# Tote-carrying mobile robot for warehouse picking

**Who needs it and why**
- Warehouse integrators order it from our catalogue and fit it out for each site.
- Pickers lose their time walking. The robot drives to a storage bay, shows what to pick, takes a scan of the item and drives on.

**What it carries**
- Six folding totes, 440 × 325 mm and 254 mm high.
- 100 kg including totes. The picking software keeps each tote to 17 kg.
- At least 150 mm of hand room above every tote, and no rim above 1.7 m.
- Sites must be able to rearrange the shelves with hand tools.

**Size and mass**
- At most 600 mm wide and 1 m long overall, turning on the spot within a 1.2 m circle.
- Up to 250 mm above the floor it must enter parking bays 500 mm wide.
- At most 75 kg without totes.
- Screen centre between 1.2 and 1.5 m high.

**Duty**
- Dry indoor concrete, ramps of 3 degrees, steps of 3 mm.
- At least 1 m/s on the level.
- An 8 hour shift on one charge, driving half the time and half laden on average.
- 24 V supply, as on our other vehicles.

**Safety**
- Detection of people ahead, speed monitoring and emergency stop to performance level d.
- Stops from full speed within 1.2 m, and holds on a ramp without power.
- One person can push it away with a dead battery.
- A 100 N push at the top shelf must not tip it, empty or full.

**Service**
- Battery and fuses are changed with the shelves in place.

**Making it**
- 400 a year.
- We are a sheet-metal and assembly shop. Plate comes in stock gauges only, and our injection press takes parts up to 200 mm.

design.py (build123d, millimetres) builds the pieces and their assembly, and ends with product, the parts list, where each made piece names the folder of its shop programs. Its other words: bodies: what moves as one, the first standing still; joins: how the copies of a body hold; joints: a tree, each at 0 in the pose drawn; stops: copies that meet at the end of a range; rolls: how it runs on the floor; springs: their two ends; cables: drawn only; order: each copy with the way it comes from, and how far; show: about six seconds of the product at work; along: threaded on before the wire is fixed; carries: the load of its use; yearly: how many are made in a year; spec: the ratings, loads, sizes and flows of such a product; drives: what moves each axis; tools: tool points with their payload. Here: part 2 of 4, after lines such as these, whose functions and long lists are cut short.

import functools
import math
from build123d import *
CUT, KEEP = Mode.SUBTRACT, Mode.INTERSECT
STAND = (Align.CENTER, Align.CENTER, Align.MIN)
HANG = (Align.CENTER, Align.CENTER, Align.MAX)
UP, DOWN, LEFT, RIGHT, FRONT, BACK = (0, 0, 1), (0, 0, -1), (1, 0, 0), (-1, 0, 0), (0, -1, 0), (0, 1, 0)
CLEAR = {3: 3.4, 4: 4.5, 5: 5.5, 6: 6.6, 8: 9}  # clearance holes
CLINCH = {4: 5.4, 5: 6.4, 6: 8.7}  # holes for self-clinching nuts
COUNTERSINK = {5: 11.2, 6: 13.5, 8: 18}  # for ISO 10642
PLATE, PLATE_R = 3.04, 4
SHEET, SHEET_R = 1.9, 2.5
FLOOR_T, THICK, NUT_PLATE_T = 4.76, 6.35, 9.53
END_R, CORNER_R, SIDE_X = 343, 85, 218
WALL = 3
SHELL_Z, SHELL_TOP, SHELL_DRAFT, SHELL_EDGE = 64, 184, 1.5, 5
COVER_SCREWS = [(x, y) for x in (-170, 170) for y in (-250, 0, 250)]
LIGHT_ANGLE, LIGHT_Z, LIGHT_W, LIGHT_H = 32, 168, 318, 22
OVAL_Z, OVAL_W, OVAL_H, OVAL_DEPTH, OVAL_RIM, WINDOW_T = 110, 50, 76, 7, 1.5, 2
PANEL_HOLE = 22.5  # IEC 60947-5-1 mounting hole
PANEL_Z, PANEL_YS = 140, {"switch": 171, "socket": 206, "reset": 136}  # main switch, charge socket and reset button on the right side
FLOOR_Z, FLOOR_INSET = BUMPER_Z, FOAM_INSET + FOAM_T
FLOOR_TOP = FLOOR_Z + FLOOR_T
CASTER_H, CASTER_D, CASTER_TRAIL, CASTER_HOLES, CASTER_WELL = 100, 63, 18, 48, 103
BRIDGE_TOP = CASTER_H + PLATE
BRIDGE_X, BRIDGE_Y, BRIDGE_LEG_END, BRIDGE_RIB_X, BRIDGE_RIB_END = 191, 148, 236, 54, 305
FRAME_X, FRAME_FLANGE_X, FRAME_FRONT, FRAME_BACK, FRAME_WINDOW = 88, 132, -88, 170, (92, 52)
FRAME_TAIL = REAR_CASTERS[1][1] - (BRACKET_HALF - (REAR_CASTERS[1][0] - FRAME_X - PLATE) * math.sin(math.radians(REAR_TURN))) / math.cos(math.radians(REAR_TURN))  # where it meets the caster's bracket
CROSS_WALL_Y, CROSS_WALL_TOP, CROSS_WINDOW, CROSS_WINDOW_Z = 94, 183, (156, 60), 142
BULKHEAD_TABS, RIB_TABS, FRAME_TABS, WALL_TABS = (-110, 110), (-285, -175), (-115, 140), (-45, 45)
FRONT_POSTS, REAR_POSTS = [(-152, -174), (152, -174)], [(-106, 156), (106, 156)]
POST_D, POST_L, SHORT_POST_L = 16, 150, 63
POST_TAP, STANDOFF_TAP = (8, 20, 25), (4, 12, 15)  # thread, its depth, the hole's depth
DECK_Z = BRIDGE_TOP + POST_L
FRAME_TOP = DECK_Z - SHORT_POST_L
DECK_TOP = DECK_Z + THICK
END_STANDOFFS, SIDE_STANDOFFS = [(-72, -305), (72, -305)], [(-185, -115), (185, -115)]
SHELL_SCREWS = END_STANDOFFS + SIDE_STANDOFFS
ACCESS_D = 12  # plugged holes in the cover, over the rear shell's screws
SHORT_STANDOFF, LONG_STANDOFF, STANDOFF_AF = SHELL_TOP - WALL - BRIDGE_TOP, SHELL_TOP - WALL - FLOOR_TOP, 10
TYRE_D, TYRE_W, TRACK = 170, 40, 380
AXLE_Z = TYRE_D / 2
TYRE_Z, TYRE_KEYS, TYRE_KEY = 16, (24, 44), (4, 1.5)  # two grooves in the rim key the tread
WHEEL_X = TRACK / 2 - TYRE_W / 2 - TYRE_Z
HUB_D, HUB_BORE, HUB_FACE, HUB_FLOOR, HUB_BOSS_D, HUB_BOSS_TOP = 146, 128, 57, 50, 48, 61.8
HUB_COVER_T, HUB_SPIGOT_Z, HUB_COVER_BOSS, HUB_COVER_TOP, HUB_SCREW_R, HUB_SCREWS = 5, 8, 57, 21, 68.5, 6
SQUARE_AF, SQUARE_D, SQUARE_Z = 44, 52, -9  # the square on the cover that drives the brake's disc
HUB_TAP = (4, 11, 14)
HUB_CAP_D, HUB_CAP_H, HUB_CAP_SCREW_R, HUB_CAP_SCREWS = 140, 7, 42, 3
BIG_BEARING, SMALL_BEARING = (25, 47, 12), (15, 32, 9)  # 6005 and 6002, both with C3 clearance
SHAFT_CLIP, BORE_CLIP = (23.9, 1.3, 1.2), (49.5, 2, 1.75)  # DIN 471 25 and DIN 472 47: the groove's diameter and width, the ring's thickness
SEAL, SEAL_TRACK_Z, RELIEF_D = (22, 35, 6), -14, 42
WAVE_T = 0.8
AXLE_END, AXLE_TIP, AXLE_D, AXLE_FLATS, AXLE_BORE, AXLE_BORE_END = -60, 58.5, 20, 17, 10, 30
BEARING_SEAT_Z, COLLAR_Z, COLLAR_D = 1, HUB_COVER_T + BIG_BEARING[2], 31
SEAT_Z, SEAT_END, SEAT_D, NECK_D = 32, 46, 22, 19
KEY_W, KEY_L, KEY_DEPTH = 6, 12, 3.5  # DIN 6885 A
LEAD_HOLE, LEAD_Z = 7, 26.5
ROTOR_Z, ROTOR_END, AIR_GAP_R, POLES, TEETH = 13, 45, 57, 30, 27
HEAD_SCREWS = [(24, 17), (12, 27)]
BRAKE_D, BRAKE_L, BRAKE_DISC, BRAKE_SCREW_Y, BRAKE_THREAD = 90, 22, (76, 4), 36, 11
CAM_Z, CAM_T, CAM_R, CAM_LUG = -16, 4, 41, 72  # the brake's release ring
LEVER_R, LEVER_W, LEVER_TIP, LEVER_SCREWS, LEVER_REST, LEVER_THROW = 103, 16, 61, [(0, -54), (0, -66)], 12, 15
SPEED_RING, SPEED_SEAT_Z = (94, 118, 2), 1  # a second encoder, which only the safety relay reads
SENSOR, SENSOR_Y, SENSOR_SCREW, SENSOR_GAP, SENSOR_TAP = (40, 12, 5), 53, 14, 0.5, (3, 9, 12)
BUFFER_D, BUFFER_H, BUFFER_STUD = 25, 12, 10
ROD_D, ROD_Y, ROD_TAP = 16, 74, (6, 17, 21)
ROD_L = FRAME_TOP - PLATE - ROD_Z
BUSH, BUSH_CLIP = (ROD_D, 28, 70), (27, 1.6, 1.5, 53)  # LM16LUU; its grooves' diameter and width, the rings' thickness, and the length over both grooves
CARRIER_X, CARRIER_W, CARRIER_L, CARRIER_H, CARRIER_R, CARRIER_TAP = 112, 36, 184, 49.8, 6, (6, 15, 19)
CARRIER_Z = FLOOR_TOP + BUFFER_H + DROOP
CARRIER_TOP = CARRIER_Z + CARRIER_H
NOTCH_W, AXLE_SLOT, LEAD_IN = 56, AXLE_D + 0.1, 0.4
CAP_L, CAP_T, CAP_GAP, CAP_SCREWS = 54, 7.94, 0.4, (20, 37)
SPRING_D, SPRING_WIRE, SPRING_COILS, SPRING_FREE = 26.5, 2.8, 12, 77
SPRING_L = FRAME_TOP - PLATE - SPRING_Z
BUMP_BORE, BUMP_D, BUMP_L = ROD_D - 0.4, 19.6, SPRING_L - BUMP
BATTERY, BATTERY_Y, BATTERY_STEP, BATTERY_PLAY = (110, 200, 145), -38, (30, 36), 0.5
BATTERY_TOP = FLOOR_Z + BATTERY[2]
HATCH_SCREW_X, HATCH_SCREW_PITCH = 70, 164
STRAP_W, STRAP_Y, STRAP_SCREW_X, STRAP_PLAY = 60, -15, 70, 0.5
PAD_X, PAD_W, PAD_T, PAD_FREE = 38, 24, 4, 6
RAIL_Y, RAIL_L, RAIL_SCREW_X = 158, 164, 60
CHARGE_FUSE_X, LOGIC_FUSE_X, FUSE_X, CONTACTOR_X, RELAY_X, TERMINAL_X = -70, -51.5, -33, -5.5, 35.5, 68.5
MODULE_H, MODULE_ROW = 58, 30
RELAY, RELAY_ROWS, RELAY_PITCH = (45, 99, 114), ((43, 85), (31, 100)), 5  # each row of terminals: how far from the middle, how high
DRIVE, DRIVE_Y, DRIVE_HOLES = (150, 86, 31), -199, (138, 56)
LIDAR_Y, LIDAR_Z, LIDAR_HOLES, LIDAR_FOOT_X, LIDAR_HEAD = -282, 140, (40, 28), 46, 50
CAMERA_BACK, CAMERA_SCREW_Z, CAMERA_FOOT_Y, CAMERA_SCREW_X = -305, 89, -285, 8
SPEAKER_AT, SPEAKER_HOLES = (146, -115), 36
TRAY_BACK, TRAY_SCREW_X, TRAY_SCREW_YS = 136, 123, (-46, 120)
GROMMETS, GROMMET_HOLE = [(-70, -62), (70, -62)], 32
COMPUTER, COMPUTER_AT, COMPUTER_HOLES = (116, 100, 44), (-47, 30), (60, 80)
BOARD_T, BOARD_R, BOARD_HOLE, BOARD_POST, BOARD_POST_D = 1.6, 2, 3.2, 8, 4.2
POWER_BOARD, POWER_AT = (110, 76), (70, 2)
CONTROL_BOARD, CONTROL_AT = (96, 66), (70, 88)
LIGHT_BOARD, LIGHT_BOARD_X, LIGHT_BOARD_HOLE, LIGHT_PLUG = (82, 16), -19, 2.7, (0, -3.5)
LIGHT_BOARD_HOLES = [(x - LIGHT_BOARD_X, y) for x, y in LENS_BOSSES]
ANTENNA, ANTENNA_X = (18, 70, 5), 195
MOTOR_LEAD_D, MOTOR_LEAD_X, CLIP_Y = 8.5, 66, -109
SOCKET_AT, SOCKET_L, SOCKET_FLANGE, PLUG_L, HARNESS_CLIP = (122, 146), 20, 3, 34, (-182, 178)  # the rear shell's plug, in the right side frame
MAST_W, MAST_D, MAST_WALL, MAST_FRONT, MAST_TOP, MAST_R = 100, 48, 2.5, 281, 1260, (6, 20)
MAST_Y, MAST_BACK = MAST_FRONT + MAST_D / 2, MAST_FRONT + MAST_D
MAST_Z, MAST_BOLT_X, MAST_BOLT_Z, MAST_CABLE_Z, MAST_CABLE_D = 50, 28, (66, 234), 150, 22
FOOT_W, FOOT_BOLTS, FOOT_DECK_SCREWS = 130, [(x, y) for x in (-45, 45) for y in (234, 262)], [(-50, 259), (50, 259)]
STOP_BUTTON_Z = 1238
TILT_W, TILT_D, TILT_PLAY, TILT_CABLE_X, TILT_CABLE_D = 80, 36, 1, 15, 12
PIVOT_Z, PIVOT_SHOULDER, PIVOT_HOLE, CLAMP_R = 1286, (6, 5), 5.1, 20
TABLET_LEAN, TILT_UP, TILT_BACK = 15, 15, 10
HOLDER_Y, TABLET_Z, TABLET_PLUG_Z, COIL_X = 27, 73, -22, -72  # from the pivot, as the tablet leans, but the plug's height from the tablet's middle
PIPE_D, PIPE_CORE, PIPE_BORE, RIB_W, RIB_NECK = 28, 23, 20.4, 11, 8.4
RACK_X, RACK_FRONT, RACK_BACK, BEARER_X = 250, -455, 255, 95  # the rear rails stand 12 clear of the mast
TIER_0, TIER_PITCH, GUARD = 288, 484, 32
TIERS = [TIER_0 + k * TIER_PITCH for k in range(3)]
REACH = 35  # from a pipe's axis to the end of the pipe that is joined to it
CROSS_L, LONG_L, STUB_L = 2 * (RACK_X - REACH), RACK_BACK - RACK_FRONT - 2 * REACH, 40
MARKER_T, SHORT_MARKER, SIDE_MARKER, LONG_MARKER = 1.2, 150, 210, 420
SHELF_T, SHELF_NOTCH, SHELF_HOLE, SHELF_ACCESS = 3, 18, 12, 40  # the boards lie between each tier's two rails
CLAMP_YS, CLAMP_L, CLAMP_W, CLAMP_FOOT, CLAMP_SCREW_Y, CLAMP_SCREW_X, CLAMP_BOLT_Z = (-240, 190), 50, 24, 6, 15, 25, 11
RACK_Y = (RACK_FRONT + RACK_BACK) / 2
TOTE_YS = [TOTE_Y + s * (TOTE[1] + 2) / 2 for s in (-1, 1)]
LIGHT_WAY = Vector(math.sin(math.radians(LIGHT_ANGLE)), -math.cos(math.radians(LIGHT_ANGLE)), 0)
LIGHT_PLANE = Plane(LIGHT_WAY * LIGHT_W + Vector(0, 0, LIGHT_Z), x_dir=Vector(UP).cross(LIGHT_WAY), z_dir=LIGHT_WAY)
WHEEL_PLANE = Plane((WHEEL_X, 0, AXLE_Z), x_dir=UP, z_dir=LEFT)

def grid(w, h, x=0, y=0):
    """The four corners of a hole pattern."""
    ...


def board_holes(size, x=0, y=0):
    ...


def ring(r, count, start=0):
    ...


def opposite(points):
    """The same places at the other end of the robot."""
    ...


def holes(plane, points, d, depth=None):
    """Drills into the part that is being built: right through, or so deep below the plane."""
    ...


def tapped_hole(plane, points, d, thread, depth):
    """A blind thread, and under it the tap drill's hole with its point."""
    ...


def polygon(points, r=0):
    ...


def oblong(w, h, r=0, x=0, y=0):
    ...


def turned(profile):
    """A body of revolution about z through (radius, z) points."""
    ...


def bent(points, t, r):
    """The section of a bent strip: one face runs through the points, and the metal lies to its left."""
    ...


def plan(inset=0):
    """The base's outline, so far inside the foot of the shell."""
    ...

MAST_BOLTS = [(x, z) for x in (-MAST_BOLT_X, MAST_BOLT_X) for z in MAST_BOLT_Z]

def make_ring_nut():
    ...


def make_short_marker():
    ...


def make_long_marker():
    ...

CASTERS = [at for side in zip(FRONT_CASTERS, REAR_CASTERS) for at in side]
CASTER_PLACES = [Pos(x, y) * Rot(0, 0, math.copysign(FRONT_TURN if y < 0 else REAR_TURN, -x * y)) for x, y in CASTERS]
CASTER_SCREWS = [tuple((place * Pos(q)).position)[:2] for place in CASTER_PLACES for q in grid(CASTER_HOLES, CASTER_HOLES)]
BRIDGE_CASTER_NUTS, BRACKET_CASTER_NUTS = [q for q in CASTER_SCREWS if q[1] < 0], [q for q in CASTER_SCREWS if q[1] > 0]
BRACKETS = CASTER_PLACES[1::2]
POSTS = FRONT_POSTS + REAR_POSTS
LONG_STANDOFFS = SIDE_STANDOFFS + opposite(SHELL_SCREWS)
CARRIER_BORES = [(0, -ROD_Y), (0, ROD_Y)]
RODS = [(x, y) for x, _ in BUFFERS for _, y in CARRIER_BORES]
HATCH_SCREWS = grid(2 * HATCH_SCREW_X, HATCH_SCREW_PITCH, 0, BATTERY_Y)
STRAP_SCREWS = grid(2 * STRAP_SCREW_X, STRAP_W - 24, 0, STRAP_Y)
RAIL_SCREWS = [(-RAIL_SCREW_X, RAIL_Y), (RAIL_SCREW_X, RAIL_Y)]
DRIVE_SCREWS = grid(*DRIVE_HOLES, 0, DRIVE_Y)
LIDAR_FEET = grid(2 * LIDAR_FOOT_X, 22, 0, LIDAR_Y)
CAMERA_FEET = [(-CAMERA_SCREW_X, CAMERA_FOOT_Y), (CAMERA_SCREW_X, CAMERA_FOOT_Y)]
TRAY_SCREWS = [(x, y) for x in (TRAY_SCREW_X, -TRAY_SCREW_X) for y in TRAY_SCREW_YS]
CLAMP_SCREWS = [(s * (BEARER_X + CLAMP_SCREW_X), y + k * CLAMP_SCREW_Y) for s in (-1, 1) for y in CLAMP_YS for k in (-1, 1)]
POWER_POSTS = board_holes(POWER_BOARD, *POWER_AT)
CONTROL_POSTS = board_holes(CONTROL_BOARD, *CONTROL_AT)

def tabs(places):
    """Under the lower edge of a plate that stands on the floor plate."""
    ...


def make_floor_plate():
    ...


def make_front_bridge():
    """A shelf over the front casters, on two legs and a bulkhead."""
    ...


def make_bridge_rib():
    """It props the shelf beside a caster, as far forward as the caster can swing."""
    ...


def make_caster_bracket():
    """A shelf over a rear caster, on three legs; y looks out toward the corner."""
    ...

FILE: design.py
def make_side_frame():
    """The left web along the floor plate, from the front bridge to the rear caster's bracket; its flange carries the board tray and a deck post, and holds the rods and springs."""
    low, shoulder = CASTER_H - PLATE_R, FRAME_TOP - 25
    with BuildPart() as p:
        extrude(Plane.XZ.offset(-FRAME_BACK) * bent([(FRAME_FLANGE_X, FRAME_TOP), (FRAME_X, FRAME_TOP), (FRAME_X, FLOOR_TOP)], PLATE, PLATE_R), FRAME_BACK - FRAME_FRONT)
        fillet(p.edges().filter_by(Axis.Z).group_by(Axis.X)[-1], 6)
        with BuildSketch(Plane.YZ.offset(FRAME_X)):
            Polygon((-BRIDGE_Y, FLOOR_TOP), (FRAME_TAIL, FLOOR_TOP), (FRAME_TAIL, low), (FRAME_BACK, low), (FRAME_BACK, shoulder), (FRAME_FRONT, shoulder), (-BRIDGE_Y, low), align=None)
            add(tabs(FRAME_TABS))
        extrude(amount=PLATE)
        extrude(Plane.YZ * oblong(*FRAME_WINDOW, 10, 0, AXLE_Z), FRAME_FLANGE_X, mode=CUT)
        holes(Plane.XY, RODS[:2], CLEAR[6])
        holes(Plane.XY, REAR_POSTS[1:], CLEAR[8])
        holes(Plane.XY, TRAY_SCREWS[:2], CLINCH[4])
    return p.part


def make_mirrored_side_frame():
    """The right one also takes the socket for the rear shell."""
    with BuildPart() as p:
        add(make_side_frame())
        mirror(about=Plane.YZ, mode=Mode.REPLACE)
        holes(Plane.YZ, [SOCKET_AT], PANEL_HOLE)
    return p.part


def make_cross_wall():
    """It braces the side frames behind the wheels; the battery's leads pass its window."""
    with BuildPart() as p:
        with BuildSketch(Plane.XZ):
            add(oblong(2 * FRAME_X, CROSS_WALL_TOP - FLOOR_TOP, 0, 0, (CROSS_WALL_TOP + FLOOR_TOP) / 2))
            add(tabs(WALL_TABS))
            add(oblong(*CROSS_WINDOW, 8, 0, CROSS_WINDOW_Z), mode=CUT)
        extrude(amount=PLATE)
    return p.part


def post(d, length, tap):
    with BuildPart() as p:
        Cylinder(d / 2, length, align=STAND)
        chamfer(p.edges().filter_by(GeomType.CIRCLE), 0.5)
        for end in (Plane.XY.offset(length), -Plane.XY):
            tapped_hole(end, [(0, 0)], *tap)
    return p.part


def make_deck_post():
    return post(POST_D, POST_L, POST_TAP)


def make_short_post():
    return post(POST_D, SHORT_POST_L, POST_TAP)


def standoff(length):
    with BuildPart() as p:
        with BuildSketch():
            RegularPolygon(STANDOFF_AF / 2, 6, major_radius=False)
        extrude(amount=length)
        for end in (Plane.XY.offset(length), -Plane.XY):
            tapped_hole(end, [(0, 0)], *STANDOFF_TAP)
    return p.part


def make_short_standoff():
    return standoff(SHORT_STANDOFF)


def make_long_standoff():
    return standoff(LONG_STANDOFF)


def make_deck():
    """The load deck: the rack's weight goes through it and the posts to the front bridge and the side frames."""
    with BuildPart() as p:
        with BuildSketch():
            add(plan(15))
            add(oblong(MAST_W + 4, 100, 4, 0, MAST_FRONT + 49), mode=CUT)
        extrude(amount=THICK)
        holes(Plane.XY, POSTS, CLEAR[8])
        holes(Plane.XY, FOOT_DECK_SCREWS, CLEAR[6])
        with Locations(Plane.XY.offset(THICK)):
            with Locations(*POSTS):
                CounterSinkHole(CLEAR[8] / 2, COUNTERSINK[8] / 2, counter_sink_angle=90)
            with Locations(*FOOT_DECK_SCREWS):
                CounterSinkHole(CLEAR[6] / 2, COUNTERSINK[6] / 2, counter_sink_angle=90)
        holes(Plane.XY, CLAMP_SCREWS, CLINCH[6])
        holes(Plane.XY, opposite(SHELL_SCREWS), ACCESS_D + 2)
        holes(Plane.XY, COVER_SCREWS, 4)
    return p.part


def make_mast_foot():
    """A channel between the floor plate and the deck; the mast is bolted to its web."""
    section = bent([(FOOT_BOLTS[0][1] - 12, FLOOR_TOP), (MAST_FRONT, FLOOR_TOP), (MAST_FRONT, DECK_Z), (FOOT_DECK_SCREWS[0][1] - 11, DECK_Z)], PLATE, PLATE_R)
    with BuildPart() as p:
        extrude(Plane.YZ * section, FOOT_W / 2, both=True)
        fillet(p.edges().filter_by(Axis.Z).filter_by(lambda e: e.length < 2 * PLATE), 6)
        holes(Plane.XY.offset(FLOOR_TOP + PLATE), FOOT_BOLTS, CLINCH[6], PLATE)
        holes(Plane.XY.offset(DECK_Z), FOOT_DECK_SCREWS, CLINCH[6], PLATE)
        holes(Plane.XZ, MAST_BOLTS, CLEAR[8])
        holes(Plane.XZ, [(0, MAST_CABLE_Z)], MAST_CABLE_D)
    return p.part


def make_mast_nut_plate():
    w, h = 2 * MAST_BOLT_X, MAST_BOLT_Z[1] - MAST_BOLT_Z[0]
    with BuildPart() as p:
        extrude(oblong(w + 24, h + 24, 6), NUT_PLATE_T)
        holes(Plane.XY, grid(w, h), 8)
        extrude(oblong(w, h - 26, 8), NUT_PLATE_T, mode=CUT)
    return p.part


def make_caster_plate():
    """The fixed part of a 63 mm swivel caster: top plate, upper race and king pin."""
    with BuildPart() as p:
        extrude(oblong(CASTER_HOLES + 18, CASTER_HOLES + 18, 8), -3)
        add(turned([(0, -3), (26, -3), (23, -7), (6, -7), (6, -16.1), (12, -16.1), (11, -19), (0, -19)]))
        holes(Plane.XY, grid(CASTER_HOLES, CASTER_HOLES), CLEAR[6])
    return p.part


def make_caster_fork():
    axle = CASTER_D / 2 - CASTER_H
    with BuildPart() as p:
        add(turned([(6.05, -7.05), (25, -7.05), (27, -10), (27, -16), (6.05, -16)]))
        for side in (-1, 1):
            with BuildSketch(Plane.YZ.offset(side * 15.5)):
                Polygon((-20, -15), (CASTER_TRAIL - 9, axle - 6), (CASTER_TRAIL + 11, axle), (20, -15), align=None)
                with Locations((CASTER_TRAIL, axle)):
                    Circle(11.5)
            extrude(amount=1.5, both=True)
        with Locations((0, CASTER_TRAIL, axle)):
            Cylinder(5, 38, rotation=(0, 90, 0))
    return p.part


def make_caster_wheel():
    """Its tread is crowned, so that it swivels on a small patch."""
    r, half = CASTER_D / 2, 12.5
    with BuildPart() as p:
        with BuildSketch(Plane.XZ):
            with BuildLine():
                Polyline((r - 5, half), (r - 10, half), (r - 11, 8), (12, 8), (11, 13.9), (5.05, 13.9), (5.05, -13.9), (11, -13.9), (12, -8), (r - 11, -8), (r - 10, -half), (r - 5, -half))
                ThreePointArc((r - 5, -half), (r, 0), (r - 5, half))
            make_face()
        revolve(axis=Axis.Z)
    return p.part



BEARING_FIT = 0.01  # k5 on the axle for the fixed bearing, g6 for the floating one
HOUSING_FITS = (0.028, 0.022)  # N7 in the turning aluminium: the outer rings stay tight up to about 70 C
BIG_SEAT, SMALL_SEAT = BIG_BEARING[1] - HOUSING_FITS[0], SMALL_BEARING[1] - HOUSING_FITS[1]
SPIGOT_D = HUB_BORE - 0.1
WAVE_Z = HUB_FLOOR - WAVE_T
FLAT_END = CARRIER_X + CARRIER_W / 2 - WHEEL_X
# The axle's steps: diameter, from z, to z. Each is larger than the one that a bearing or seal passes on its way to it.
AXLE_STEPS = {"clamp": (AXLE_D, AXLE_END, SEAL_TRACK_Z), "seal": (SEAL[0], SEAL_TRACK_Z + 3, BEARING_SEAT_Z), "bearing": (BIG_BEARING[0] + BEARING_FIT, BEARING_SEAT_Z, COLLAR_Z),
              "collar": (COLLAR_D, COLLAR_Z, SEAT_Z), "stator": (SEAT_D + 0.04, SEAT_Z, SEAT_END), "neck": (NECK_D, SEAT_END, WAVE_Z), "tip": (SMALL_BEARING[0] - BEARING_FIT, WAVE_Z, AXLE_TIP)}
HUB_INSIDE = [(HUB_BORE / 2 + 0.5, HUB_COVER_T), (HUB_BORE / 2, HUB_COVER_T + 0.5), (HUB_BORE / 2, ROTOR_END), (HUB_BORE / 2 - 3, ROTOR_END), (HUB_BORE / 2 - 3, HUB_FLOOR),
              (SMALL_SEAT / 2 + 0.5, HUB_FLOOR), (SMALL_SEAT / 2, HUB_FLOOR + 0.5), (SMALL_SEAT / 2, HUB_FLOOR + SMALL_BEARING[2]),
              (12.5, HUB_FLOOR + SMALL_BEARING[2]), (12.5, HUB_FLOOR + SMALL_BEARING[2] + 0.8)]
HUB_OUTSIDE = [(HUB_BOSS_D / 2 - 1, HUB_BOSS_TOP), (HUB_BOSS_D / 2, HUB_BOSS_TOP - 1), (HUB_BOSS_D / 2, HUB_FACE), (HUB_D / 2 - 0.5, HUB_FACE), (HUB_D / 2, HUB_FACE - 0.5), (HUB_D / 2, HUB_COVER_T)]
HUB_COVER_OUTSIDE = [(HUB_COVER_BOSS / 2 - 0.5, HUB_COVER_TOP), (HUB_COVER_BOSS / 2, HUB_COVER_TOP - 0.5), (HUB_COVER_BOSS / 2, HUB_SPIGOT_Z), (SPIGOT_D / 2 - 0.5, HUB_SPIGOT_Z),
                     (SPIGOT_D / 2, HUB_SPIGOT_Z - 0.5), (SPIGOT_D / 2, HUB_COVER_T), (HUB_D / 2, HUB_COVER_T)]
HUB_COVER_BACK = [(SQUARE_D / 2 - 1, SQUARE_Z), (SQUARE_D / 2, SQUARE_Z + 1), (SQUARE_D / 2, 0), (SPEED_RING[0] / 2, 0), (SPEED_RING[0] / 2, SPEED_SEAT_Z), (HUB_D / 2, SPEED_SEAT_Z)]
HUB_COVER_INSIDE = [(BIG_SEAT / 2 + 0.5, HUB_COVER_TOP), (BIG_SEAT / 2, HUB_COVER_TOP - 0.5), (BIG_SEAT / 2, HUB_COVER_T), (RELIEF_D / 2, HUB_COVER_T), (RELIEF_D / 2, HUB_COVER_T - 2),
                    (SEAL[1] / 2, HUB_COVER_T - 2), (SEAL[1] / 2, SQUARE_Z + 0.5), (SEAL[1] / 2 + 0.5, SQUARE_Z)]


def sleeve(bore, d, length, z=0):
    with BuildPart() as p, Locations((0, 0, z)):
        Cylinder(d / 2, length, align=STAND)
        Hole(bore / 2)
    return p.part


def keyway():
    with BuildSketch() as s, Locations((0, (SEAT_Z + SEAT_END) / 2)):
        SlotOverall(KEY_L, KEY_W, rotation=90)
    return s.sketch


def make_axle():
    """The fixed, hollow axle: flats for the carrier, a key for the stator, and a port each for the phases and the encoder's lead."""
    with BuildPart() as p:
        add(turned([(0, AXLE_END), *[(d / 2, z) for d, *ends in AXLE_STEPS.values() for z in ends], (0, AXLE_TIP)]))
        rounds = p.edges().filter_by(GeomType.CIRCLE)
        chamfer([rounds.filter_by_position(Axis.Z, z, z).sort_by(SortBy.RADIUS)[-1] for z in (AXLE_END, BEARING_SEAT_Z, SEAT_END, AXLE_TIP)], 0.5)
        add(sleeve(SHAFT_CLIP[0], COLLAR_D, SHAFT_CLIP[1], HUB_COVER_T - SHAFT_CLIP[1]), mode=CUT)
        add(turned([(0, AXLE_END), (AXLE_BORE / 2, AXLE_END), (AXLE_BORE / 2, AXLE_BORE_END), (0, AXLE_BORE_END + 0.3 * AXLE_BORE)]), mode=CUT)
        for side in (-1, 1):
            extrude(Plane.XY.offset(AXLE_END) * oblong(4, AXLE_D, 0, side * (AXLE_FLATS / 2 + 2)), FLAT_END - AXLE_END, mode=CUT)
        extrude(Plane.YZ.offset(SEAT_D / 2 - KEY_DEPTH) * keyway(), KEY_W, mode=CUT)
        holes(Plane.YZ, [(0, LEAD_Z)], LEAD_HOLE)
    return p.part


def make_key():
    with BuildPart() as p:
        extrude(Plane.YZ.offset(SEAT_D / 2 - KEY_DEPTH) * keyway(), KEY_W)
    return p.part


def tyre_keys():
    return [sleeve(HUB_D - 2 * TYRE_KEY[1], HUB_D, TYRE_KEY[0], z) for z in TYRE_KEYS]


def make_hub():
    with BuildPart() as p:
        add(turned([(0, HUB_BOSS_TOP), *HUB_OUTSIDE, *HUB_INSIDE, (0, HUB_INSIDE[-1][1])]))
        add(tyre_keys(), mode=CUT)
        tapped_hole(-Plane.XY.offset(HUB_COVER_T), ring(HUB_SCREW_R, HUB_SCREWS), *HUB_TAP)
        holes(Plane.XY, ring(HUB_CAP_SCREW_R, HUB_CAP_SCREWS), 3)
    return p.part


def make_hub_cover():
    """It holds the fixed bearing between a shoulder and a circlip, drives the brake's disc by its square, and centres the speed ring on a step."""
    with BuildPart() as p:
        add(turned(HUB_COVER_OUTSIDE + HUB_COVER_BACK[::-1] + HUB_COVER_INSIDE[::-1]))
        add(sleeve(RELIEF_D, *BORE_CLIP[:2], COLLAR_Z), mode=CUT)
        with PolarLocations(SQUARE_AF / 2 + 5, 4):
            Box(10, SQUARE_D, -SQUARE_Z, align=HANG, mode=CUT)
        holes(Plane.XY, ring(HUB_SCREW_R, HUB_SCREWS), CLEAR[4])
    return p.part


def make_tyre():
    """The tread is vulcanised on the hub."""
    with BuildPart() as p:
        add(sleeve(HUB_D, TYRE_D, TYRE_W, TYRE_Z))
        fillet(p.edges().filter_by(GeomType.CIRCLE).group_by(SortBy.RADIUS)[-1], 7)
        add(tyre_keys())
    return p.part

def make_hub_cap():
    """A dish with two rings in its face and three screw wells."""
    r, h = HUB_CAP_D / 2, HUB_CAP_H
    rings = [q for g in (27, 56) for q in ((g - 1.5, h), (g - 0.8, h - 0.7), (g + 0.8, h - 0.7), (g + 1.5, h))]
    with BuildPart() as p:
        add(turned([(0, h), *rings, (r - 5, h), (r - 0.3, h - 3.5), (r, 1), (r, 0), (r - 2, 0), (r - 2.3, h - 4.5), (r - 5.6, h - 2), (0, h - 2)]))
        with PolarLocations(HUB_CAP_SCREW_R, HUB_CAP_SCREWS):
            Cone(5.4, 5.8, h - 1, align=STAND)
            add(turned([(0, 0), (CLEAR[3] / 2, 0), (CLEAR[3] / 2 + 0.05, 2), (3.7, 2), (4, h), (0, h)]), mode=CUT)
    return p.part


def make_stator():
    """The laminated core on its keyed spider."""
    with BuildPart() as p:
        with BuildSketch(Plane.XY.offset(ROTOR_Z + 1)):
            Circle(40)
            with PolarLocations(47, TEETH):
                Rectangle(16, 4.6)
            with PolarLocations(AIR_GAP_R - 1.8, TEETH):
                Rectangle(2.2, 10.4)
            Circle(35, mode=CUT)
        extrude(amount=ROTOR_END - ROTOR_Z - 2)
        add(turned([(SEAT_D / 2, SEAT_Z), (36, SEAT_Z), (36, SEAT_Z + 6), (18, SEAT_Z + 6), (18, SEAT_END), (SEAT_D / 2, SEAT_END)]))
        extrude(oblong(SEAT_D / 2 + 2.8, KEY_W, 0, SEAT_D / 4 + 1.4), HUB_FLOOR, mode=CUT)
        holes(Plane.XY, HEAD_SCREWS, 3)
    return p.part


def make_winding():
    with BuildPart() as p:
        with BuildSketch(Plane.YZ.offset(41)), Locations((0, (ROTOR_Z + ROTOR_END) / 2)):
            Rectangle(9, ROTOR_END - ROTOR_Z + 5)
            Rectangle(4.6, ROTOR_END - ROTOR_Z - 2, mode=CUT)
        coil = extrude(amount=12.5, mode=Mode.PRIVATE)
        with PolarLocations(0, TEETH):
            add(coil)
        add(turned([(38, ROTOR_Z - 2), (43, ROTOR_Z - 2), (43, ROTOR_Z), (38, ROTOR_Z)]))
    return p.part


def make_rotor():
    """The steel ring with its magnets."""
    with BuildPart() as p:
        with BuildSketch(Plane.XY.offset(ROTOR_Z)):
            Circle(HUB_BORE / 2 - 0.02)
            Circle(AIR_GAP_R + 3, mode=CUT)
            with PolarLocations(AIR_GAP_R + 1.7, POLES):
                Rectangle(3.4, 10)
        extrude(amount=ROTOR_END - ROTOR_Z)
    return p.part


def bearing_rings(size):
    bore, d, width = size
    middle = bore + 0.32 * (d - bore)
    return sleeve(bore, middle, width), sleeve(middle + 0.6, d, width)


def make_seal():
    """Drawn free: its case is oversize in the cover, and its lip presses on the axle."""
    case, lip, width = SEAL[1] / 2 + 0.1, SEAL[0] / 2 - 0.25, SEAL[2]
    with BuildPart() as p:
        add(turned([(case, 0), (case, width), (case - 1.6, width), (case - 1.6, 1.5), (lip + 2.2, 1.5), (lip + 1.7, width - 1), (lip, width - 1), (lip, width - 2), (lip + 1.2, 0)]))
    return p.part


def circlip(bore, d, t, gap):
    with BuildPart() as p:
        add(sleeve(bore, d, t))
        extrude(oblong(d, gap, 0, d / 2), t, mode=CUT)
    return p.part


def make_brake():
    """Magnet body, armature and end plate of the brake; its springs pinch the disc until the coil is fed or the release ring is turned."""
    r, hub, (d, t), gap = BRAKE_D / 2, SQUARE_D / 2 + 1, BRAKE_DISC, 0.15
    back, front, low, high = FLAT_END, FLAT_END + BRAKE_L, SQUARE_Z - gap, SQUARE_Z + t + gap
    with BuildPart() as p:
        add(turned([(12, back), (r, back), (r, front), (hub, front), (hub, high), (d / 2 + 1, high), (d / 2 + 1, low), (hub, low), (hub, low - 2), (12, low - 2)]))
        holes(-Plane.XY.offset(back), [(0, -BRAKE_SCREW_Y), (0, BRAKE_SCREW_Y)], 5, BRAKE_THREAD)
        add(cam_arc(CAM_R, -0.1, LEVER_REST - 160, 320 + LEVER_THROW), mode=CUT)
    return p.part


def cam_arc(r, play, start, angle):
    """A part of a ring in the brake's rim; angles count from -y."""
    with BuildPart() as p:
        revolve(Rot(0, 0, start - 90) * (Plane.XZ * oblong(BRAKE_D / 2 - r - play, CAM_T - 2 * play, 0, (BRAKE_D / 2 + r - play) / 2, CAM_Z + CAM_T / 2)), Axis.Z, angle)
    return p.part


def make_brake_cam():
    """The brake's release ring: its ball ramps draw the armature back, and latch at both ends of its throw."""
    with BuildPart() as p:
        add(cam_arc(CAM_R + 0.05, 0, -160, 320))
        extrude(Plane.XY.offset(CAM_Z) * oblong(LEVER_W, CAM_LUG - CAM_R - 1, 0, 0, -(CAM_LUG + CAM_R + 1) / 2), CAM_T)
        holes(Plane.XY, LEVER_SCREWS, 4)
    return p.part


def make_release_lever():
    """It reaches round the tyre from the brake's release ring to the shell's face."""
    z = CAM_Z + CAM_T
    with BuildPart() as p:
        extrude(Plane.YZ * bent([(-LEVER_R, LEVER_TIP), (-LEVER_R, z), (-BRAKE_D / 2 - 2, z)], PLATE, PLATE_R), LEVER_W / 2, both=True)
        fillet(p.edges().filter_by(Axis.Y).group_by(Axis.Z)[-1], 6)
        holes(Plane.XY, LEVER_SCREWS, CLEAR[4])
    return p.part


SENSOR_SCREWS = [(x, SENSOR_Y) for x in (-SENSOR_SCREW, SENSOR_SCREW)]


def make_speed_sensor():
    """It stands on the carrier, facing the speed ring."""
    w, d, t = SENSOR
    with BuildPart() as p:
        extrude(Plane.XY.offset(FLAT_END) * oblong(w, d, 2, 0, SENSOR_Y), t)
        extrude(Plane.XY.offset(FLAT_END) * oblong(14, d, 1, 0, SENSOR_Y), SPEED_SEAT_Z - SPEED_RING[2] - SENSOR_GAP - FLAT_END)
        holes(Plane.XY, SENSOR_SCREWS, CLEAR[3])
    return p.part


def make_brake_disc():
    with BuildPart() as p:
        with BuildSketch(Plane.XY.offset(SQUARE_Z)):
            Circle(SQUARE_D / 2 + 0.2)
            Rectangle(SQUARE_AF + 0.2, SQUARE_AF + 0.2, mode=KEEP)
        square = extrude(amount=BRAKE_DISC[1], mode=Mode.PRIVATE)
        add(sleeve(SQUARE_AF, *BRAKE_DISC, SQUARE_Z))
        add(square, mode=CUT)
    return p.part


def make_encoder_ring():
    return sleeve(HUB_COVER_BOSS + 0.06, HUB_COVER_BOSS + 10, HUB_COVER_TOP - COLLAR_Z)


def make_encoder_head():
    """The read head, screwed on the stator's spider, facing the magnet ring."""
    with BuildPart() as p:
        with BuildSketch(Plane.XY.offset(SEAT_Z - 2)):
            Circle(34)
            Circle(22, mode=CUT)
            add(polygon([(0, 0), (46, 20), (30, 46), (11, 46)]), mode=KEEP)
        extrude(amount=2)
        with Locations(Rot(0, 0, 51) * Pos(30, 0, SEAT_Z - 2)):
            Box(7, 7, SEAT_Z - HUB_COVER_TOP - 3, align=HANG)
        holes(Plane.XY, HEAD_SCREWS, CLEAR[3])
    return p.part


def make_carrier():
    """The beam that rides on the rods, the same on both sides; the axle lies on one of its flats in the slot."""
    seat = AXLE_Z + AXLE_FLATS / 2 - CAP_GAP
    with BuildPart() as p:
        extrude(Plane.XY.offset(CARRIER_Z) * oblong(CARRIER_W, CARRIER_L, CARRIER_R), CARRIER_H)
        with Locations((0, 0, seat)):
            Box(CARRIER_W, NOTCH_W, CARRIER_H, align=STAND, mode=CUT)
        with Locations((0, 0, AXLE_Z - AXLE_FLATS / 2)):
            Box(CARRIER_W, AXLE_SLOT, AXLE_D, align=STAND, mode=CUT)
        with Locations(Plane.XY.offset(CARRIER_TOP), -Plane.XY.offset(CARRIER_Z)), Locations(*CARRIER_BORES):
            CounterSinkHole(BUSH[1] / 2, BUSH[1] / 2 + LEAD_IN, counter_sink_angle=90)
        holes(Plane.YZ, [(-BRAKE_SCREW_Y, AXLE_Z), (BRAKE_SCREW_Y, AXLE_Z)], CLEAR[5])
        tapped_hole(Plane.XY.offset(seat), grid(*CAP_SCREWS), *CARRIER_TAP)
        tapped_hole(Plane.YZ.offset(CARRIER_W / 2), [(-y, AXLE_Z + x) for x, y in SENSOR_SCREWS], *SENSOR_TAP)
    return p.part


def make_axle_cap():
    with BuildPart() as p:
        extrude(oblong(CARRIER_W, CAP_L, 4), CAP_T)
        holes(Plane.XY, grid(*CAP_SCREWS), CLEAR[6])
    return p.part


BUSH_GROOVES = [(BUSH[2] - BUSH_CLIP[3]) / 2, (BUSH[2] + BUSH_CLIP[3]) / 2 - BUSH_CLIP[1]]


def make_bush():
    with BuildPart() as p:
        add(sleeve(BUSH[0] + 0.04, BUSH[1] - 0.01, BUSH[2]))
        add([sleeve(BUSH_CLIP[0], BUSH[1], BUSH_CLIP[1], z) for z in BUSH_GROOVES], mode=CUT)
    return p.part


def make_guide_rod():
    return post(ROD_D, ROD_L, ROD_TAP)


def make_spring():
    return sleeve(SPRING_D - 2 * SPRING_WIRE, SPRING_D, SPRING_L)


def make_bump_sleeve():
    """Drawn free: it is stretched over the top of a rod, centres the spring, and ends the wheel's upward travel."""
    return sleeve(BUMP_BORE, BUMP_D, BUMP_L)


def make_buffer():
    with BuildPart() as p:
        Cylinder(BUFFER_D / 2, BUFFER_H, align=STAND)
        Cylinder(3, BUFFER_STUD, align=HANG)
    return p.part



BATTERY_PLUGS, BATTERY_PLUG_Z = {"plus": FUSE_X, "minus": 4, "data": 36}, BATTERY[2] - BATTERY_STEP[1] / 2


def make_battery():
    """Its plugs lie in a step, so that it passes the floor plate with them in."""
    (w, d, h), (step, drop) = BATTERY, BATTERY_STEP
    with BuildPart() as p:
        extrude(oblong(w, d, 6), h)
        fillet(p.edges().group_by(Axis.Z)[-1], 4)
        extrude(Plane.XY.offset(h) * oblong(w, step, 0, 0, (d - step) / 2), -drop, mode=CUT)
        for x in BATTERY_PLUGS.values():
            extrude(Plane.XZ.offset(step - d / 2) * oblong(12, 12, 2, x, BATTERY_PLUG_Z), -4)
    return p.part


def make_battery_hatch():
    """The battery stands on it, and comes out downward with it."""
    with BuildPart() as p:
        extrude(oblong(2 * HATCH_SCREW_X + 20, BATTERY[1] + 14, 10), PLATE)
        holes(Plane.XY, [(x, y - BATTERY_Y) for x, y in HATCH_SCREWS], CLEAR[5])
    return p.part


def make_battery_pad():
    """Drawn free: the strap squeezes it by a third."""
    with BuildPart() as p:
        extrude(oblong(PAD_W, STRAP_W - 4, 3), PAD_FREE)
    return p.part


def make_battery_strap():
    """One stands on each side of the battery and hooks over its top."""
    x, z = BATTERY[0] / 2 + STRAP_PLAY, BATTERY_TOP + PAD_T
    with BuildPart() as p:
        extrude(Plane.XZ * bent([(PAD_X - PAD_W / 2 - 2, z), (x, z), (x, FLOOR_TOP), (STRAP_SCREW_X + 8, FLOOR_TOP)], SHEET, SHEET_R), STRAP_W / 2, both=True)
        holes(Plane.XY, [(x, y - STRAP_Y) for x, y in STRAP_SCREWS[2:]], CLEAR[4])
    return p.part


def rail_section():
    """Top-hat rail 35 x 7.5 to EN 60715."""
    return polygon([(-13.5, 0), (13.5, 0), (13.5, 6.5), (17.5, 6.5), (17.5, 7.5), (12.5, 7.5), (12.5, 1), (-12.5, 1), (-12.5, 7.5), (-17.5, 7.5), (-17.5, 6.5), (-13.5, 6.5)])


def make_din_rail():
    with BuildPart() as p:
        extrude(Plane.YZ * rail_section(), RAIL_L / 2, both=True)
        holes(Plane.XY, [(x, 0) for x, _ in RAIL_SCREWS], CLEAR[4])
    return p.part


def rail_body(width, side):
    """A housing that snaps on the top-hat rail; side is one half of its outline."""
    with BuildPart() as p:
        extrude(Plane.YZ * polygon([*side, *[(-y, z) for y, z in side[::-1]]]), width / 2, both=True)
        extrude(Plane.YZ * polygon([(-18.5, 3), (18.5, 3), (17, 5.8), (17, 6.5), (17.5, 6.5), (17.5, 7.5), (-17.5, 7.5), (-17.5, 6.5), (-17, 6.5), (-17, 5.8)]), width, both=True, mode=CUT)
    return p.part


def rail_module(width, poles):
    """A unit with a row of screw terminals on each shoulder."""
    with BuildPart() as p:
        add(rail_body(width, [(38, 3), (38, MODULE_H), (22, MODULE_H), (22, MODULE_H + 14)]))
        holes(Plane.XY.offset(MODULE_H), [((k + 0.5) * width / poles - width / 2, y) for k in range(poles) for y in (-MODULE_ROW, MODULE_ROW)], 6.5, 4)
    return p.part


def make_fuse_holder():
    return rail_module(18, 1)


def make_contactor():
    return rail_module(36, 3)


def make_safety_relay():
    """A base unit and its speed module, side by side, with four rows of eight terminals."""
    (w, d, h), ((outer, low), (inner, high)) = RELAY, RELAY_ROWS
    with BuildPart() as p:
        add(rail_body(w, [(d / 2, 3), (d / 2, low), (outer - 6, low), (outer - 6, high), (inner - 6, high), (inner - 6, h + 3)]))
        for y, z in RELAY_ROWS:
            holes(Plane.XY.offset(z), [((k - 3.5) * RELAY_PITCH, s * y) for k in range(8) for s in (-1, 1)], 4.2, 4)
    return p.part


def make_terminal_block():
    return rail_module(20, 2)


DRIVE_PLUGS, DRIVE_PLUG_Y = {"stop": -30, "data": -10, "logic": 10, "plus": 30, "minus": 50}, 31  # on its top
MOTOR_PLUG_X, MOTOR_PLUG_Y, MOTOR_PLUG_Z = DRIVE[0] / 2 - 10, -8, 16  # on its ends


def make_servo_drive():
    w, d, h = DRIVE
    with BuildPart() as p:
        extrude(oblong(w, d, 3), 3)
        extrude(oblong(w - 26, d - 6, 2), h)
        with Locations((0, -22, h)), GridLocations(9, 0, 12, 1):
            Box(5, d, 12, mode=CUT)
        for x in DRIVE_PLUGS.values():
            extrude(Plane.XY.offset(h) * oblong(13, 12, 1, x, DRIVE_PLUG_Y), 3)
        extrude(Plane.YZ * oblong(24, 14, 1, MOTOR_PLUG_Y, MOTOR_PLUG_Z), MOTOR_PLUG_X, both=True)
        holes(Plane.XY, grid(*DRIVE_HOLES), CLEAR[4])
    return p.part


def make_lidar():
    r, body = LIDAR_HEAD / 2, SHELL_TOP - LIDAR_Z - 1
    with BuildPart() as p:
        extrude(oblong(60, 60, 6), body)
        add(turned([(0, body), (r, body), (r, body + 7), (r - 1.5, body + 8), (r - 3, body + 26), (r - 1, body + 27), (r - 2, body + 31), (0, body + 31)]))
        for x in (-12, 12):
            extrude(Plane.XZ.offset(-30) * oblong(14, 12, 2, x, 20), -4)
        holes(-Plane.XY, grid(*LIDAR_HOLES), 3, 7)
    return p.part


def make_lidar_bracket():
    top, end = LIDAR_Z - BRIDGE_TOP - SHEET, LIDAR_FOOT_X + 8
    with BuildPart() as p:
        extrude(Plane.XZ * bent([(-end, 0), (-31, 0), (-31, top), (31, top), (31, 0), (end, 0)], SHEET, SHEET_R), 20, both=True)
        holes(Plane.XY, grid(*LIDAR_HOLES), CLEAR[3])
        holes(Plane.XY, [(x, y - LIDAR_Y) for x, y in LIDAR_FEET], CLEAR[4])
    return p.part


def make_camera():
    """A depth camera standing on end; its back lies on y = 0."""
    with BuildPart() as p:
        extrude(Plane.XZ * oblong(28, 54, 5), 22)
        holes(Plane.XZ.offset(22), [(0, z) for z in (-16, 0, 16)], 10, 1.5)
        holes(Plane((0, 0, CAMERA_SCREW_Z - OVAL_Z), x_dir=LEFT, z_dir=BACK), [(-CAMERA_SCREW_X, 0), (CAMERA_SCREW_X, 0)], 3, 7)
        extrude(Plane.XZ * oblong(12, 7, 2, 0, 12), -3)
    return p.part


def make_camera_bracket():
    low = CAMERA_SCREW_Z - BRIDGE_TOP
    with BuildPart() as p:
        extrude(Plane.YZ * bent([(CAMERA_FOOT_Y + 8, SHEET), (CAMERA_BACK, SHEET), (CAMERA_BACK, low - 6)], SHEET, SHEET_R), 16, both=True)
        holes(Plane.XY, CAMERA_FEET, CLEAR[4])
        holes(Plane.XZ, [(-CAMERA_SCREW_X, low), (CAMERA_SCREW_X, low)], CLEAR[3])
    return p.part


def make_speaker():
    """It faces down, through the floor plate's grille."""
    with BuildPart() as p:
        extrude(oblong(SPEAKER_HOLES + 9, SPEAKER_HOLES + 9, 4), 3)
        add(turned([(0, 3), (20, 3), (13, 12), (13, 20), (0, 20)]))
        add(turned([(0, 0), (18, 0), (6, 8), (0, 6)]), mode=CUT)
        holes(Plane.XY, grid(SPEAKER_HOLES, SPEAKER_HOLES)[::3], CLEAR[3])
    return p.part


def make_board_tray():
    """Its two wings hold the antennas out under the cover's plastic skirt."""
    with BuildPart() as p:
        extrude(Plane.YZ * bent([(FRAME_FRONT, 0), (TRAY_BACK, 0), (TRAY_BACK, 14)], SHEET, SHEET_R), FRAME_FLANGE_X, both=True)
        fillet(p.edges().filter_by(Axis.Z).group_by(Axis.Y)[0], 6)
        extrude(oblong(2 * ANTENNA_X + ANTENNA[0] + 2, ANTENNA[1] + 10, 5), SHEET)
        holes(Plane.XY, TRAY_SCREWS + grid(*COMPUTER_HOLES, *COMPUTER_AT), CLEAR[4])
        holes(Plane.XY, GROMMETS, GROMMET_HOLE)
        holes(Plane.XY, RODS, 13)  # round the heads of the rods' screws
        holes(Plane.XY, POWER_POSTS + CONTROL_POSTS, BOARD_POST_D)
    return p.part


def make_grommet():
    r = GROMMET_HOLE / 2
    with BuildPart() as p:
        add(turned([(r - 2, -2), (r + 1.5, -2), (r + 1.5, 0), (r, 0), (r, SHEET), (r + 1.5, SHEET), (r + 1.5, SHEET + 2), (r - 2, SHEET + 2)]))
    return p.part


COMPUTER_PLUGS, COMPUTER_PLUG_Z = {"lidar": 4, "camera": 20, "supply": 44}, 24


def make_computer():
    w, d, h = COMPUTER
    with BuildPart() as p:
        extrude(oblong(w, d, 5), h)
        holes(Plane.XY.offset(h), [(0, 0)], 62, 8)
        with Locations((0, 0, h - 8)):
            Cylinder(11, 7, align=STAND)
            with PolarLocations(19, 7):
                Box(20, 1.5, 7, rotation=(0, 0, 20), align=STAND)
        with Locations((-w / 2, 0, h / 2), (w / 2, 0, h / 2)), GridLocations(0, 10, 1, 8):
            Box(6, 4, h - 14, mode=CUT)
        for side in (-1, 1):
            for x in COMPUTER_PLUGS.values():
                extrude(Plane.XZ.offset(side * d / 2) * oblong(13, 10, 1, x, COMPUTER_PLUG_Z), 3, both=True)
        holes(-Plane.XY, grid(*COMPUTER_HOLES), 4, 8)
    return p.part


def circuit_board(size):
    with BuildPart() as p:
        extrude(oblong(*size, BOARD_R), BOARD_T)
        holes(Plane.XY, board_holes(size), BOARD_HOLE)
    return p.part


def make_power_board():
    return circuit_board(POWER_BOARD)


def make_control_board():
    return circuit_board(CONTROL_BOARD)


def make_light_board():
    with BuildPart() as p:
        extrude(oblong(*LIGHT_BOARD, BOARD_R), BOARD_T)
        holes(Plane.XY, LIGHT_BOARD_HOLES, LIGHT_BOARD_HOLE)
    return p.part


def make_antenna():
    with BuildPart() as p:
        extrude(oblong(*ANTENNA[:2], 2), ANTENNA[2])
    return p.part


def make_cable_clip():
    """A ring on an adhesive base; it grips a motor lead or the rear shell's harness where the slack loop ends."""
    height = FRAME_X - MOTOR_LEAD_X
    with BuildPart() as p:
        extrude(oblong(19, 19, 2), 2)
        with BuildSketch(Plane.XZ):
            add(oblong(4, height, 0, 0, height / 2))
            with Locations((0, height)):
                Circle(MOTOR_LEAD_D / 2 + 1.5)
                Circle(MOTOR_LEAD_D / 2, mode=CUT)
        extrude(amount=3, both=True)
    return p.part


# ---- Standard fasteners; all screws in metal but the tilt clamp's are set with medium thread locker

def socket_screw(d, length, head):
    """head: the outline from the rim of the bearing face to the top."""
    top, key = head[-1][1], {3: 2.5, 4: 3, 5: 4, 6: 5, 8: 6}[d] if len(head) == 3 and head[0][1] == 0 else {3: 2, 4: 2.5, 5: 3, 6: 4, 8: 5}[d]
    with BuildPart() as p:
        add(turned([(0, -length), (d / 2 - 0.1 * d, -length), (d / 2, 0.1 * d - length), *([(d / 2, 0)] if head[0][1] == 0 else []), *head, (0, top)]))
        with BuildSketch(Plane.XY.offset(top)):
            RegularPolygon(key / 2, 6, major_radius=False)
        extrude(amount=-0.4 * d, mode=CUT)
    return p.part


def cap_screw(d, length):
    """ISO 4762"""
    r = {3: 5.5, 4: 7, 5: 8.5, 6: 10, 8: 13}[d] / 2
    return socket_screw(d, length, [(r, 0), (r, 0.9 * d), (0.9 * r, d)])


def button_screw(d, length):
    """ISO 7380"""
    r = {3: 5.7, 4: 7.6, 5: 9.5, 6: 10.5, 8: 14}[d] / 2
    return socket_screw(d, length, [(r, 0), (r, 0.08 * d), (0.9 * r, 0.22 * d), (0.45 * r, 0.55 * d)])


def flat_screw(d, length):
    """ISO 10642"""
    return socket_screw(d, length, [(d / 2, -0.62 * d), (1.12 * d, 0)])


def flange_screw(length):
    """ISO 7380-2 M4"""
    return socket_screw(4, length, [(4.7, 0), (4.7, 0.8), (3.4, 0.9), (1.8, 2.2)])


def shoulder_screw(d, length, shoulder):
    """Its shoulder seats on z = 0."""
    r, h, head = shoulder[0] / 2, shoulder[1], shoulder[0] / 2 + 2
    return socket_screw(d, length, [(r, 0), (r, h), (head, h), (head, h + 3.5), (head - 0.5, h + 4)])


def clinch_nut(d):
    r, h = {4: (3.95, 2), 5: (4.35, 2), 6: (5.5, 4)}[d]
    return turned([(d / 2, -0.9), (CLINCH[d] / 2, -0.9), (CLINCH[d] / 2, 0), (r, 0), (r, h), (d / 2, h)])


def make_lock_nut():
    """ISO 7040 M5"""
    with BuildPart() as p:
        with BuildSketch():
            RegularPolygon(4, 6, major_radius=False)
        extrude(amount=4.7)
        Cylinder(3.5, 6.2, align=STAND)
        Hole(2.5)
    return p.part


def make_lens_screw():
    with BuildPart() as p:
        add(turned([(0, -6.5), (0.2, -6.5), (1.1, -4.7), (1.1, 0), (2.1, 0), (2.1, 1.1), (1.4, 1.8), (0, 1.8)]))
    return p.part


def snap_profile(d, panel, length):
    """The outside of a bush or plug for a hole in a panel: a rim on z = 0, and a barb behind the panel."""
    r, barb = d / 2 - 0.15, -panel - 0.1
    return [(r + 1.2, 1), (r + 1.2, 0), (r, 0), (r, barb), (r + 0.55, barb), (r, barb - 2), (r, -length), (r - 0.9, -length)]


def snap_bush(d, panel, length):
    outside = snap_profile(d, panel, length)
    return turned([*outside, (outside[-1][0], 1)])


def make_hole_plug():
    outside = snap_profile(ACCESS_D, WALL, WALL + 3)
    return turned([(0, 1), *outside, (outside[-1][0], 0), (0, 0)])


# ---- Places

def toward(point, way, x_dir=None):
    """A place whose z axis points that way."""
    return Plane(Vector(point), x_dir=x_dir, z_dir=way).location


def on(z, points, way=UP):
    return [toward((x, y, z), way, LEFT) for x, y in points]


def both_sides(places):
    """On the left, and turned half round on the right."""
    return [side * place for side in SIDES for place in places]


def connectors(start, end, screw):
    """The two connectors of a pipe that runs between the axes of two others; their screws' heads look that way."""
    way = (Vector(end) - Vector(start)).normalized()
    return [toward(at, along.cross(-Vector(screw)), along) for at, along in ((start, way), (end, -way))]


def between(start, end):
    way = (Vector(end) - Vector(start)).normalized()
    return toward(Vector(start) + way * REACH, way, UP)


SIDES = [Pos(), Rot(0, 0, 180)]
WHEEL = WHEEL_PLANE.location
LEVER = Rot(0, 0, LEVER_REST)
SOCKET = toward((-FRAME_X - PLATE, *SOCKET_AT), RIGHT, BACK)
HOLDER = Pos(0, MAST_Y, PIVOT_Z) * Rot(TABLET_LEAN, 0, 0)
PIVOTS = [toward((TILT_W / 2, MAST_Y, PIVOT_Z), LEFT, UP), toward((TILT_PLAY - TILT_W / 2, MAST_Y, PIVOT_Z), RIGHT, UP)]
TABLET_PLACE = HOLDER * Pos(0, HOLDER_Y, TABLET_Z)
MIRRORED_LIGHT = Plane(Vector(-LIGHT_PLANE.origin.X, LIGHT_PLANE.origin.Y, LIGHT_Z), x_dir=(LIGHT_PLANE.x_dir.X, -LIGHT_PLANE.x_dir.Y, 0), z_dir=(-LIGHT_WAY.X, LIGHT_WAY.Y, 0)).location
LIGHT_BOARDS = both_sides([LIGHT_PLANE.location * Pos(LIGHT_BOARD_X, 0, -BOARD_T)]) + both_sides([MIRRORED_LIGHT * Pos(-LIGHT_BOARD_X, 0, -BOARD_T) * Rot(0, 0, 180)])
PANEL = Plane(((PANEL_Z - SHELL_Z) * math.tan(math.radians(SHELL_DRAFT)) - SIDE_X, 0, PANEL_Z), x_dir=BACK, z_dir=RIGHT).rotated((0, SHELL_DRAFT, 0)).location
PANEL_UNITS = [PANEL * Pos(y, 0, 0) for y in PANEL_YS.values()]
STOP_BUTTON = toward((0, MAST_BACK, STOP_BUTTON_Z), BACK, LEFT)
BOARD_Z = FRAME_TOP + BOARD_POST
CAP_Z, CARRIER_XS = AXLE_Z + AXLE_FLATS / 2, (CARRIER_X, -CARRIER_X)
STRAPS = [Pos(0, STRAP_Y, 0) * side for side in SIDES]
SHELVES = [Pos(0, RACK_Y, z + PIPE_D / 2) for z in TIERS]
CASTER_AXLES = [(x, y + CASTER_TRAIL, CASTER_D / 2) for x, y in CASTERS]

CORNERS = [(x, y) for y in (RACK_FRONT, RACK_BACK) for x in (-RACK_X, RACK_X)]
CROSS_RUNS = [((-RACK_X, y, z + up), (RACK_X, y, z + up), way) for z in TIERS for up in (0, GUARD) for y, way in ((RACK_FRONT, FRONT), (RACK_BACK, BACK))]
SIDE_RUNS = [((x, RACK_FRONT, z + up), (x, RACK_BACK, z + up), way) for z in TIERS for up in (0, GUARD) for x, way in ((-RACK_X, RIGHT), (RACK_X, LEFT))]
BEARER_RUNS = [((x, RACK_FRONT, z), (x, RACK_BACK, z), DOWN) for z in TIERS for x in (-BEARER_X, BEARER_X)]
STUB_RUNS = [((x, RACK_BACK, TIER_0), (x, RACK_BACK + REACH + STUB_L, TIER_0), UP) for x in (-BEARER_X, BEARER_X)]
CONNECTORS = [place for run in CROSS_RUNS + SIDE_RUNS + BEARER_RUNS for place in connectors(*run)] + [connectors(*run)[0] for run in STUB_RUNS]
RACK_CLAMPS = [Pos(s * BEARER_X, y, DECK_TOP) * side for s, side in zip((1, -1), SIDES) for y in CLAMP_YS]
TOTES = [Pos(0, y, z + PIPE_D / 2 + SHELF_T) for z in TIERS for y in TOTE_YS]
MARKER_COLOURS = ["Brown", "Yellow", "Green"]


def upright_markers(tier, y):
    """On the two outer ribs of both uprights at one end."""
    z = TIERS[tier] - (PIPE_D / 2 if tier == 0 else 22)
    return [toward((s * RACK_X, y, z), UP, way) for s in (-1, 1) for way in ((0, math.copysign(1, y), 0), (s, 0, 0))]


def rail_markers(tier):
    """On a tier's front rail, and on the front part of its side rails."""
    return [toward((-LONG_MARKER / 2, RACK_FRONT, TIERS[tier]), LEFT, FRONT), *[toward((s * RACK_X, RACK_FRONT + REACH + 5, TIERS[tier]), BACK, (s, 0, 0)) for s in (-1, 1)]]


if __name__ == "__main__":
    short_marker, long_marker, ring_nut = make_short_marker(), make_long_marker(), make_ring_nut()
    big_inner, big_outer = bearing_rings(BIG_BEARING)
    small_inner, small_outer = bearing_rings(SMALL_BEARING)

    def each(piece, places):
        return [place * piece for place in places]

    def on_wheels(piece, places=(Pos(),)):
        return each(piece, both_sides([WHEEL * place for place in places]))

    assembly = Compound(children=[
        Pos(0, 0, FLOOR_Z) * make_floor_plate(),  # Floor plate-1
        Pos() * make_front_bridge(),  # Front bridge-1

        *each(make_bridge_rib(), [Pos(BRIDGE_RIB_X, 0, 0), Pos(-BRIDGE_RIB_X - PLATE, 0, 0)]),  # Bridge rib
        Pos() * make_side_frame(),  # Side frame-1
        Pos() * make_mirrored_side_frame(),  # Mirrored side frame-1
        Pos(0, CROSS_WALL_Y + PLATE, 0) * make_cross_wall(),  # Cross wall-1
        *each(make_caster_bracket(), BRACKETS),  # Caster bracket
        *each(clinch_nut(6), on(BRIDGE_TOP, BRIDGE_CASTER_NUTS + BRACKET_CASTER_NUTS)),  # Caster nut
        *each(clinch_nut(4), on(CASTER_H, DRIVE_SCREWS + CAMERA_FEET + LIDAR_FEET, DOWN)),  # Bridge nut
        *each(clinch_nut(4), on(FRAME_TOP - PLATE, TRAY_SCREWS, DOWN)),  # Tray nut
        *each(make_deck_post(), on(BRIDGE_TOP, FRONT_POSTS)),  # Deck post
        *each(make_short_post(), on(FRAME_TOP, REAR_POSTS)),  # Short post
        *each(cap_screw(8, 16), on(CASTER_H, FRONT_POSTS, DOWN) + on(FRAME_TOP - PLATE, REAR_POSTS, DOWN)),  # Post screw
        *each(make_short_standoff(), on(BRIDGE_TOP, END_STANDOFFS)),  # Short standoff
        *each(make_long_standoff(), on(FLOOR_TOP, LONG_STANDOFFS)),  # Long standoff
        *each(button_screw(4, 12), on(CASTER_H, END_STANDOFFS, DOWN) + on(FLOOR_Z, LONG_STANDOFFS, DOWN)),  # Standoff screw
        *each(make_caster_plate(), [place * Pos(0, 0, CASTER_H) for place in CASTER_PLACES]),  # Caster plate
        *each(make_caster_fork(), on(CASTER_H, CASTERS)),  # Caster fork
        *each(make_caster_wheel(), [toward(at, LEFT, UP) for at in CASTER_AXLES]),  # Caster wheel
        *each(button_screw(6, 12), on(CASTER_H - 3, CASTER_SCREWS, DOWN)),  # Caster screw
        *on_wheels(make_axle()),  # Axle
        *on_wheels(make_key()),  # Key
        *on_wheels(sleeve(LEAD_HOLE - 1, LEAD_HOLE + 0.1, 10), [toward((s * (COLLAR_D / 2 - 9), 0, LEAD_Z), (s, 0, 0), UP) for s in (1, -1)]),  # Lead sleeve
        *on_wheels(sleeve(MOTOR_LEAD_D, AXLE_BORE + 0.5, 10), [Pos(0, 0, AXLE_END)]),  # Cable seal
        *on_wheels(sleeve(SMALL_BEARING[0] + 0.3, NECK_D + 1, WAVE_T), [Pos(0, 0, WAVE_Z)]),  # Wave washer
        *on_wheels(make_stator()),  # Stator
        *on_wheels(make_winding()),  # Winding
        *on_wheels(make_encoder_head()),  # Encoder head
        *on_wheels(button_screw(3, 6), on(SEAT_Z - 2, HEAD_SCREWS, DOWN)),  # Encoder screw
        *on_wheels(big_inner, [Pos(0, 0, HUB_COVER_T)]),  # Cover bearing inner
        *on_wheels(big_outer, [Pos(0, 0, HUB_COVER_T)]),  # Cover bearing outer
        *on_wheels(small_inner, [Pos(0, 0, HUB_FLOOR)]),  # Hub bearing inner
        *on_wheels(small_outer, [Pos(0, 0, HUB_FLOOR)]),  # Hub bearing outer
        *on_wheels(make_hub()),  # Hub
        *on_wheels(make_rotor()),  # Rotor
        *on_wheels(make_tyre()),  # Tyre
        *on_wheels(make_hub_cover()),  # Hub cover
        *on_wheels(circlip(SHAFT_CLIP[0], SHAFT_CLIP[0] + 6, SHAFT_CLIP[2], 3), [Pos(0, 0, HUB_COVER_T - SHAFT_CLIP[2])]),  # Axle circlip
        *on_wheels(circlip(BORE_CLIP[0] - 8, BORE_CLIP[0], BORE_CLIP[2], 12), [Pos(0, 0, COLLAR_Z)]),  # Cover circlip
        *on_wheels(make_seal(), [Pos(0, 0, SQUARE_Z)]),  # Shaft seal
        *on_wheels(make_encoder_ring(), [Pos(0, 0, COLLAR_Z)]),  # Encoder ring
        *on_wheels(button_screw(4, 12), on(SPEED_SEAT_Z, ring(HUB_SCREW_R, HUB_SCREWS), DOWN)),  # Hub screw
        *on_wheels(sleeve(SPEED_RING[0] + 0.06, *SPEED_RING[1:]), [Pos(0, 0, SPEED_SEAT_Z - SPEED_RING[2])]),  # Speed ring
        *on_wheels(make_hub_cap(), [Pos(0, 0, HUB_FACE)]),  # Hub cap
        *on_wheels(button_screw(3, 8), on(HUB_FACE + 2, ring(HUB_CAP_SCREW_R, HUB_CAP_SCREWS))),  # Hub cap screw
        *on_wheels(make_brake()),  # Brake
        *on_wheels(make_brake_disc()),  # Brake disc
        *on_wheels(make_brake_cam(), [LEVER]),  # Brake cam
        *on_wheels(make_release_lever(), [LEVER]),  # Release lever
        *on_wheels(button_screw(4, 8), [LEVER * place for place in on(CAM_Z + CAM_T + PLATE, LEVER_SCREWS)]),  # Lever screw
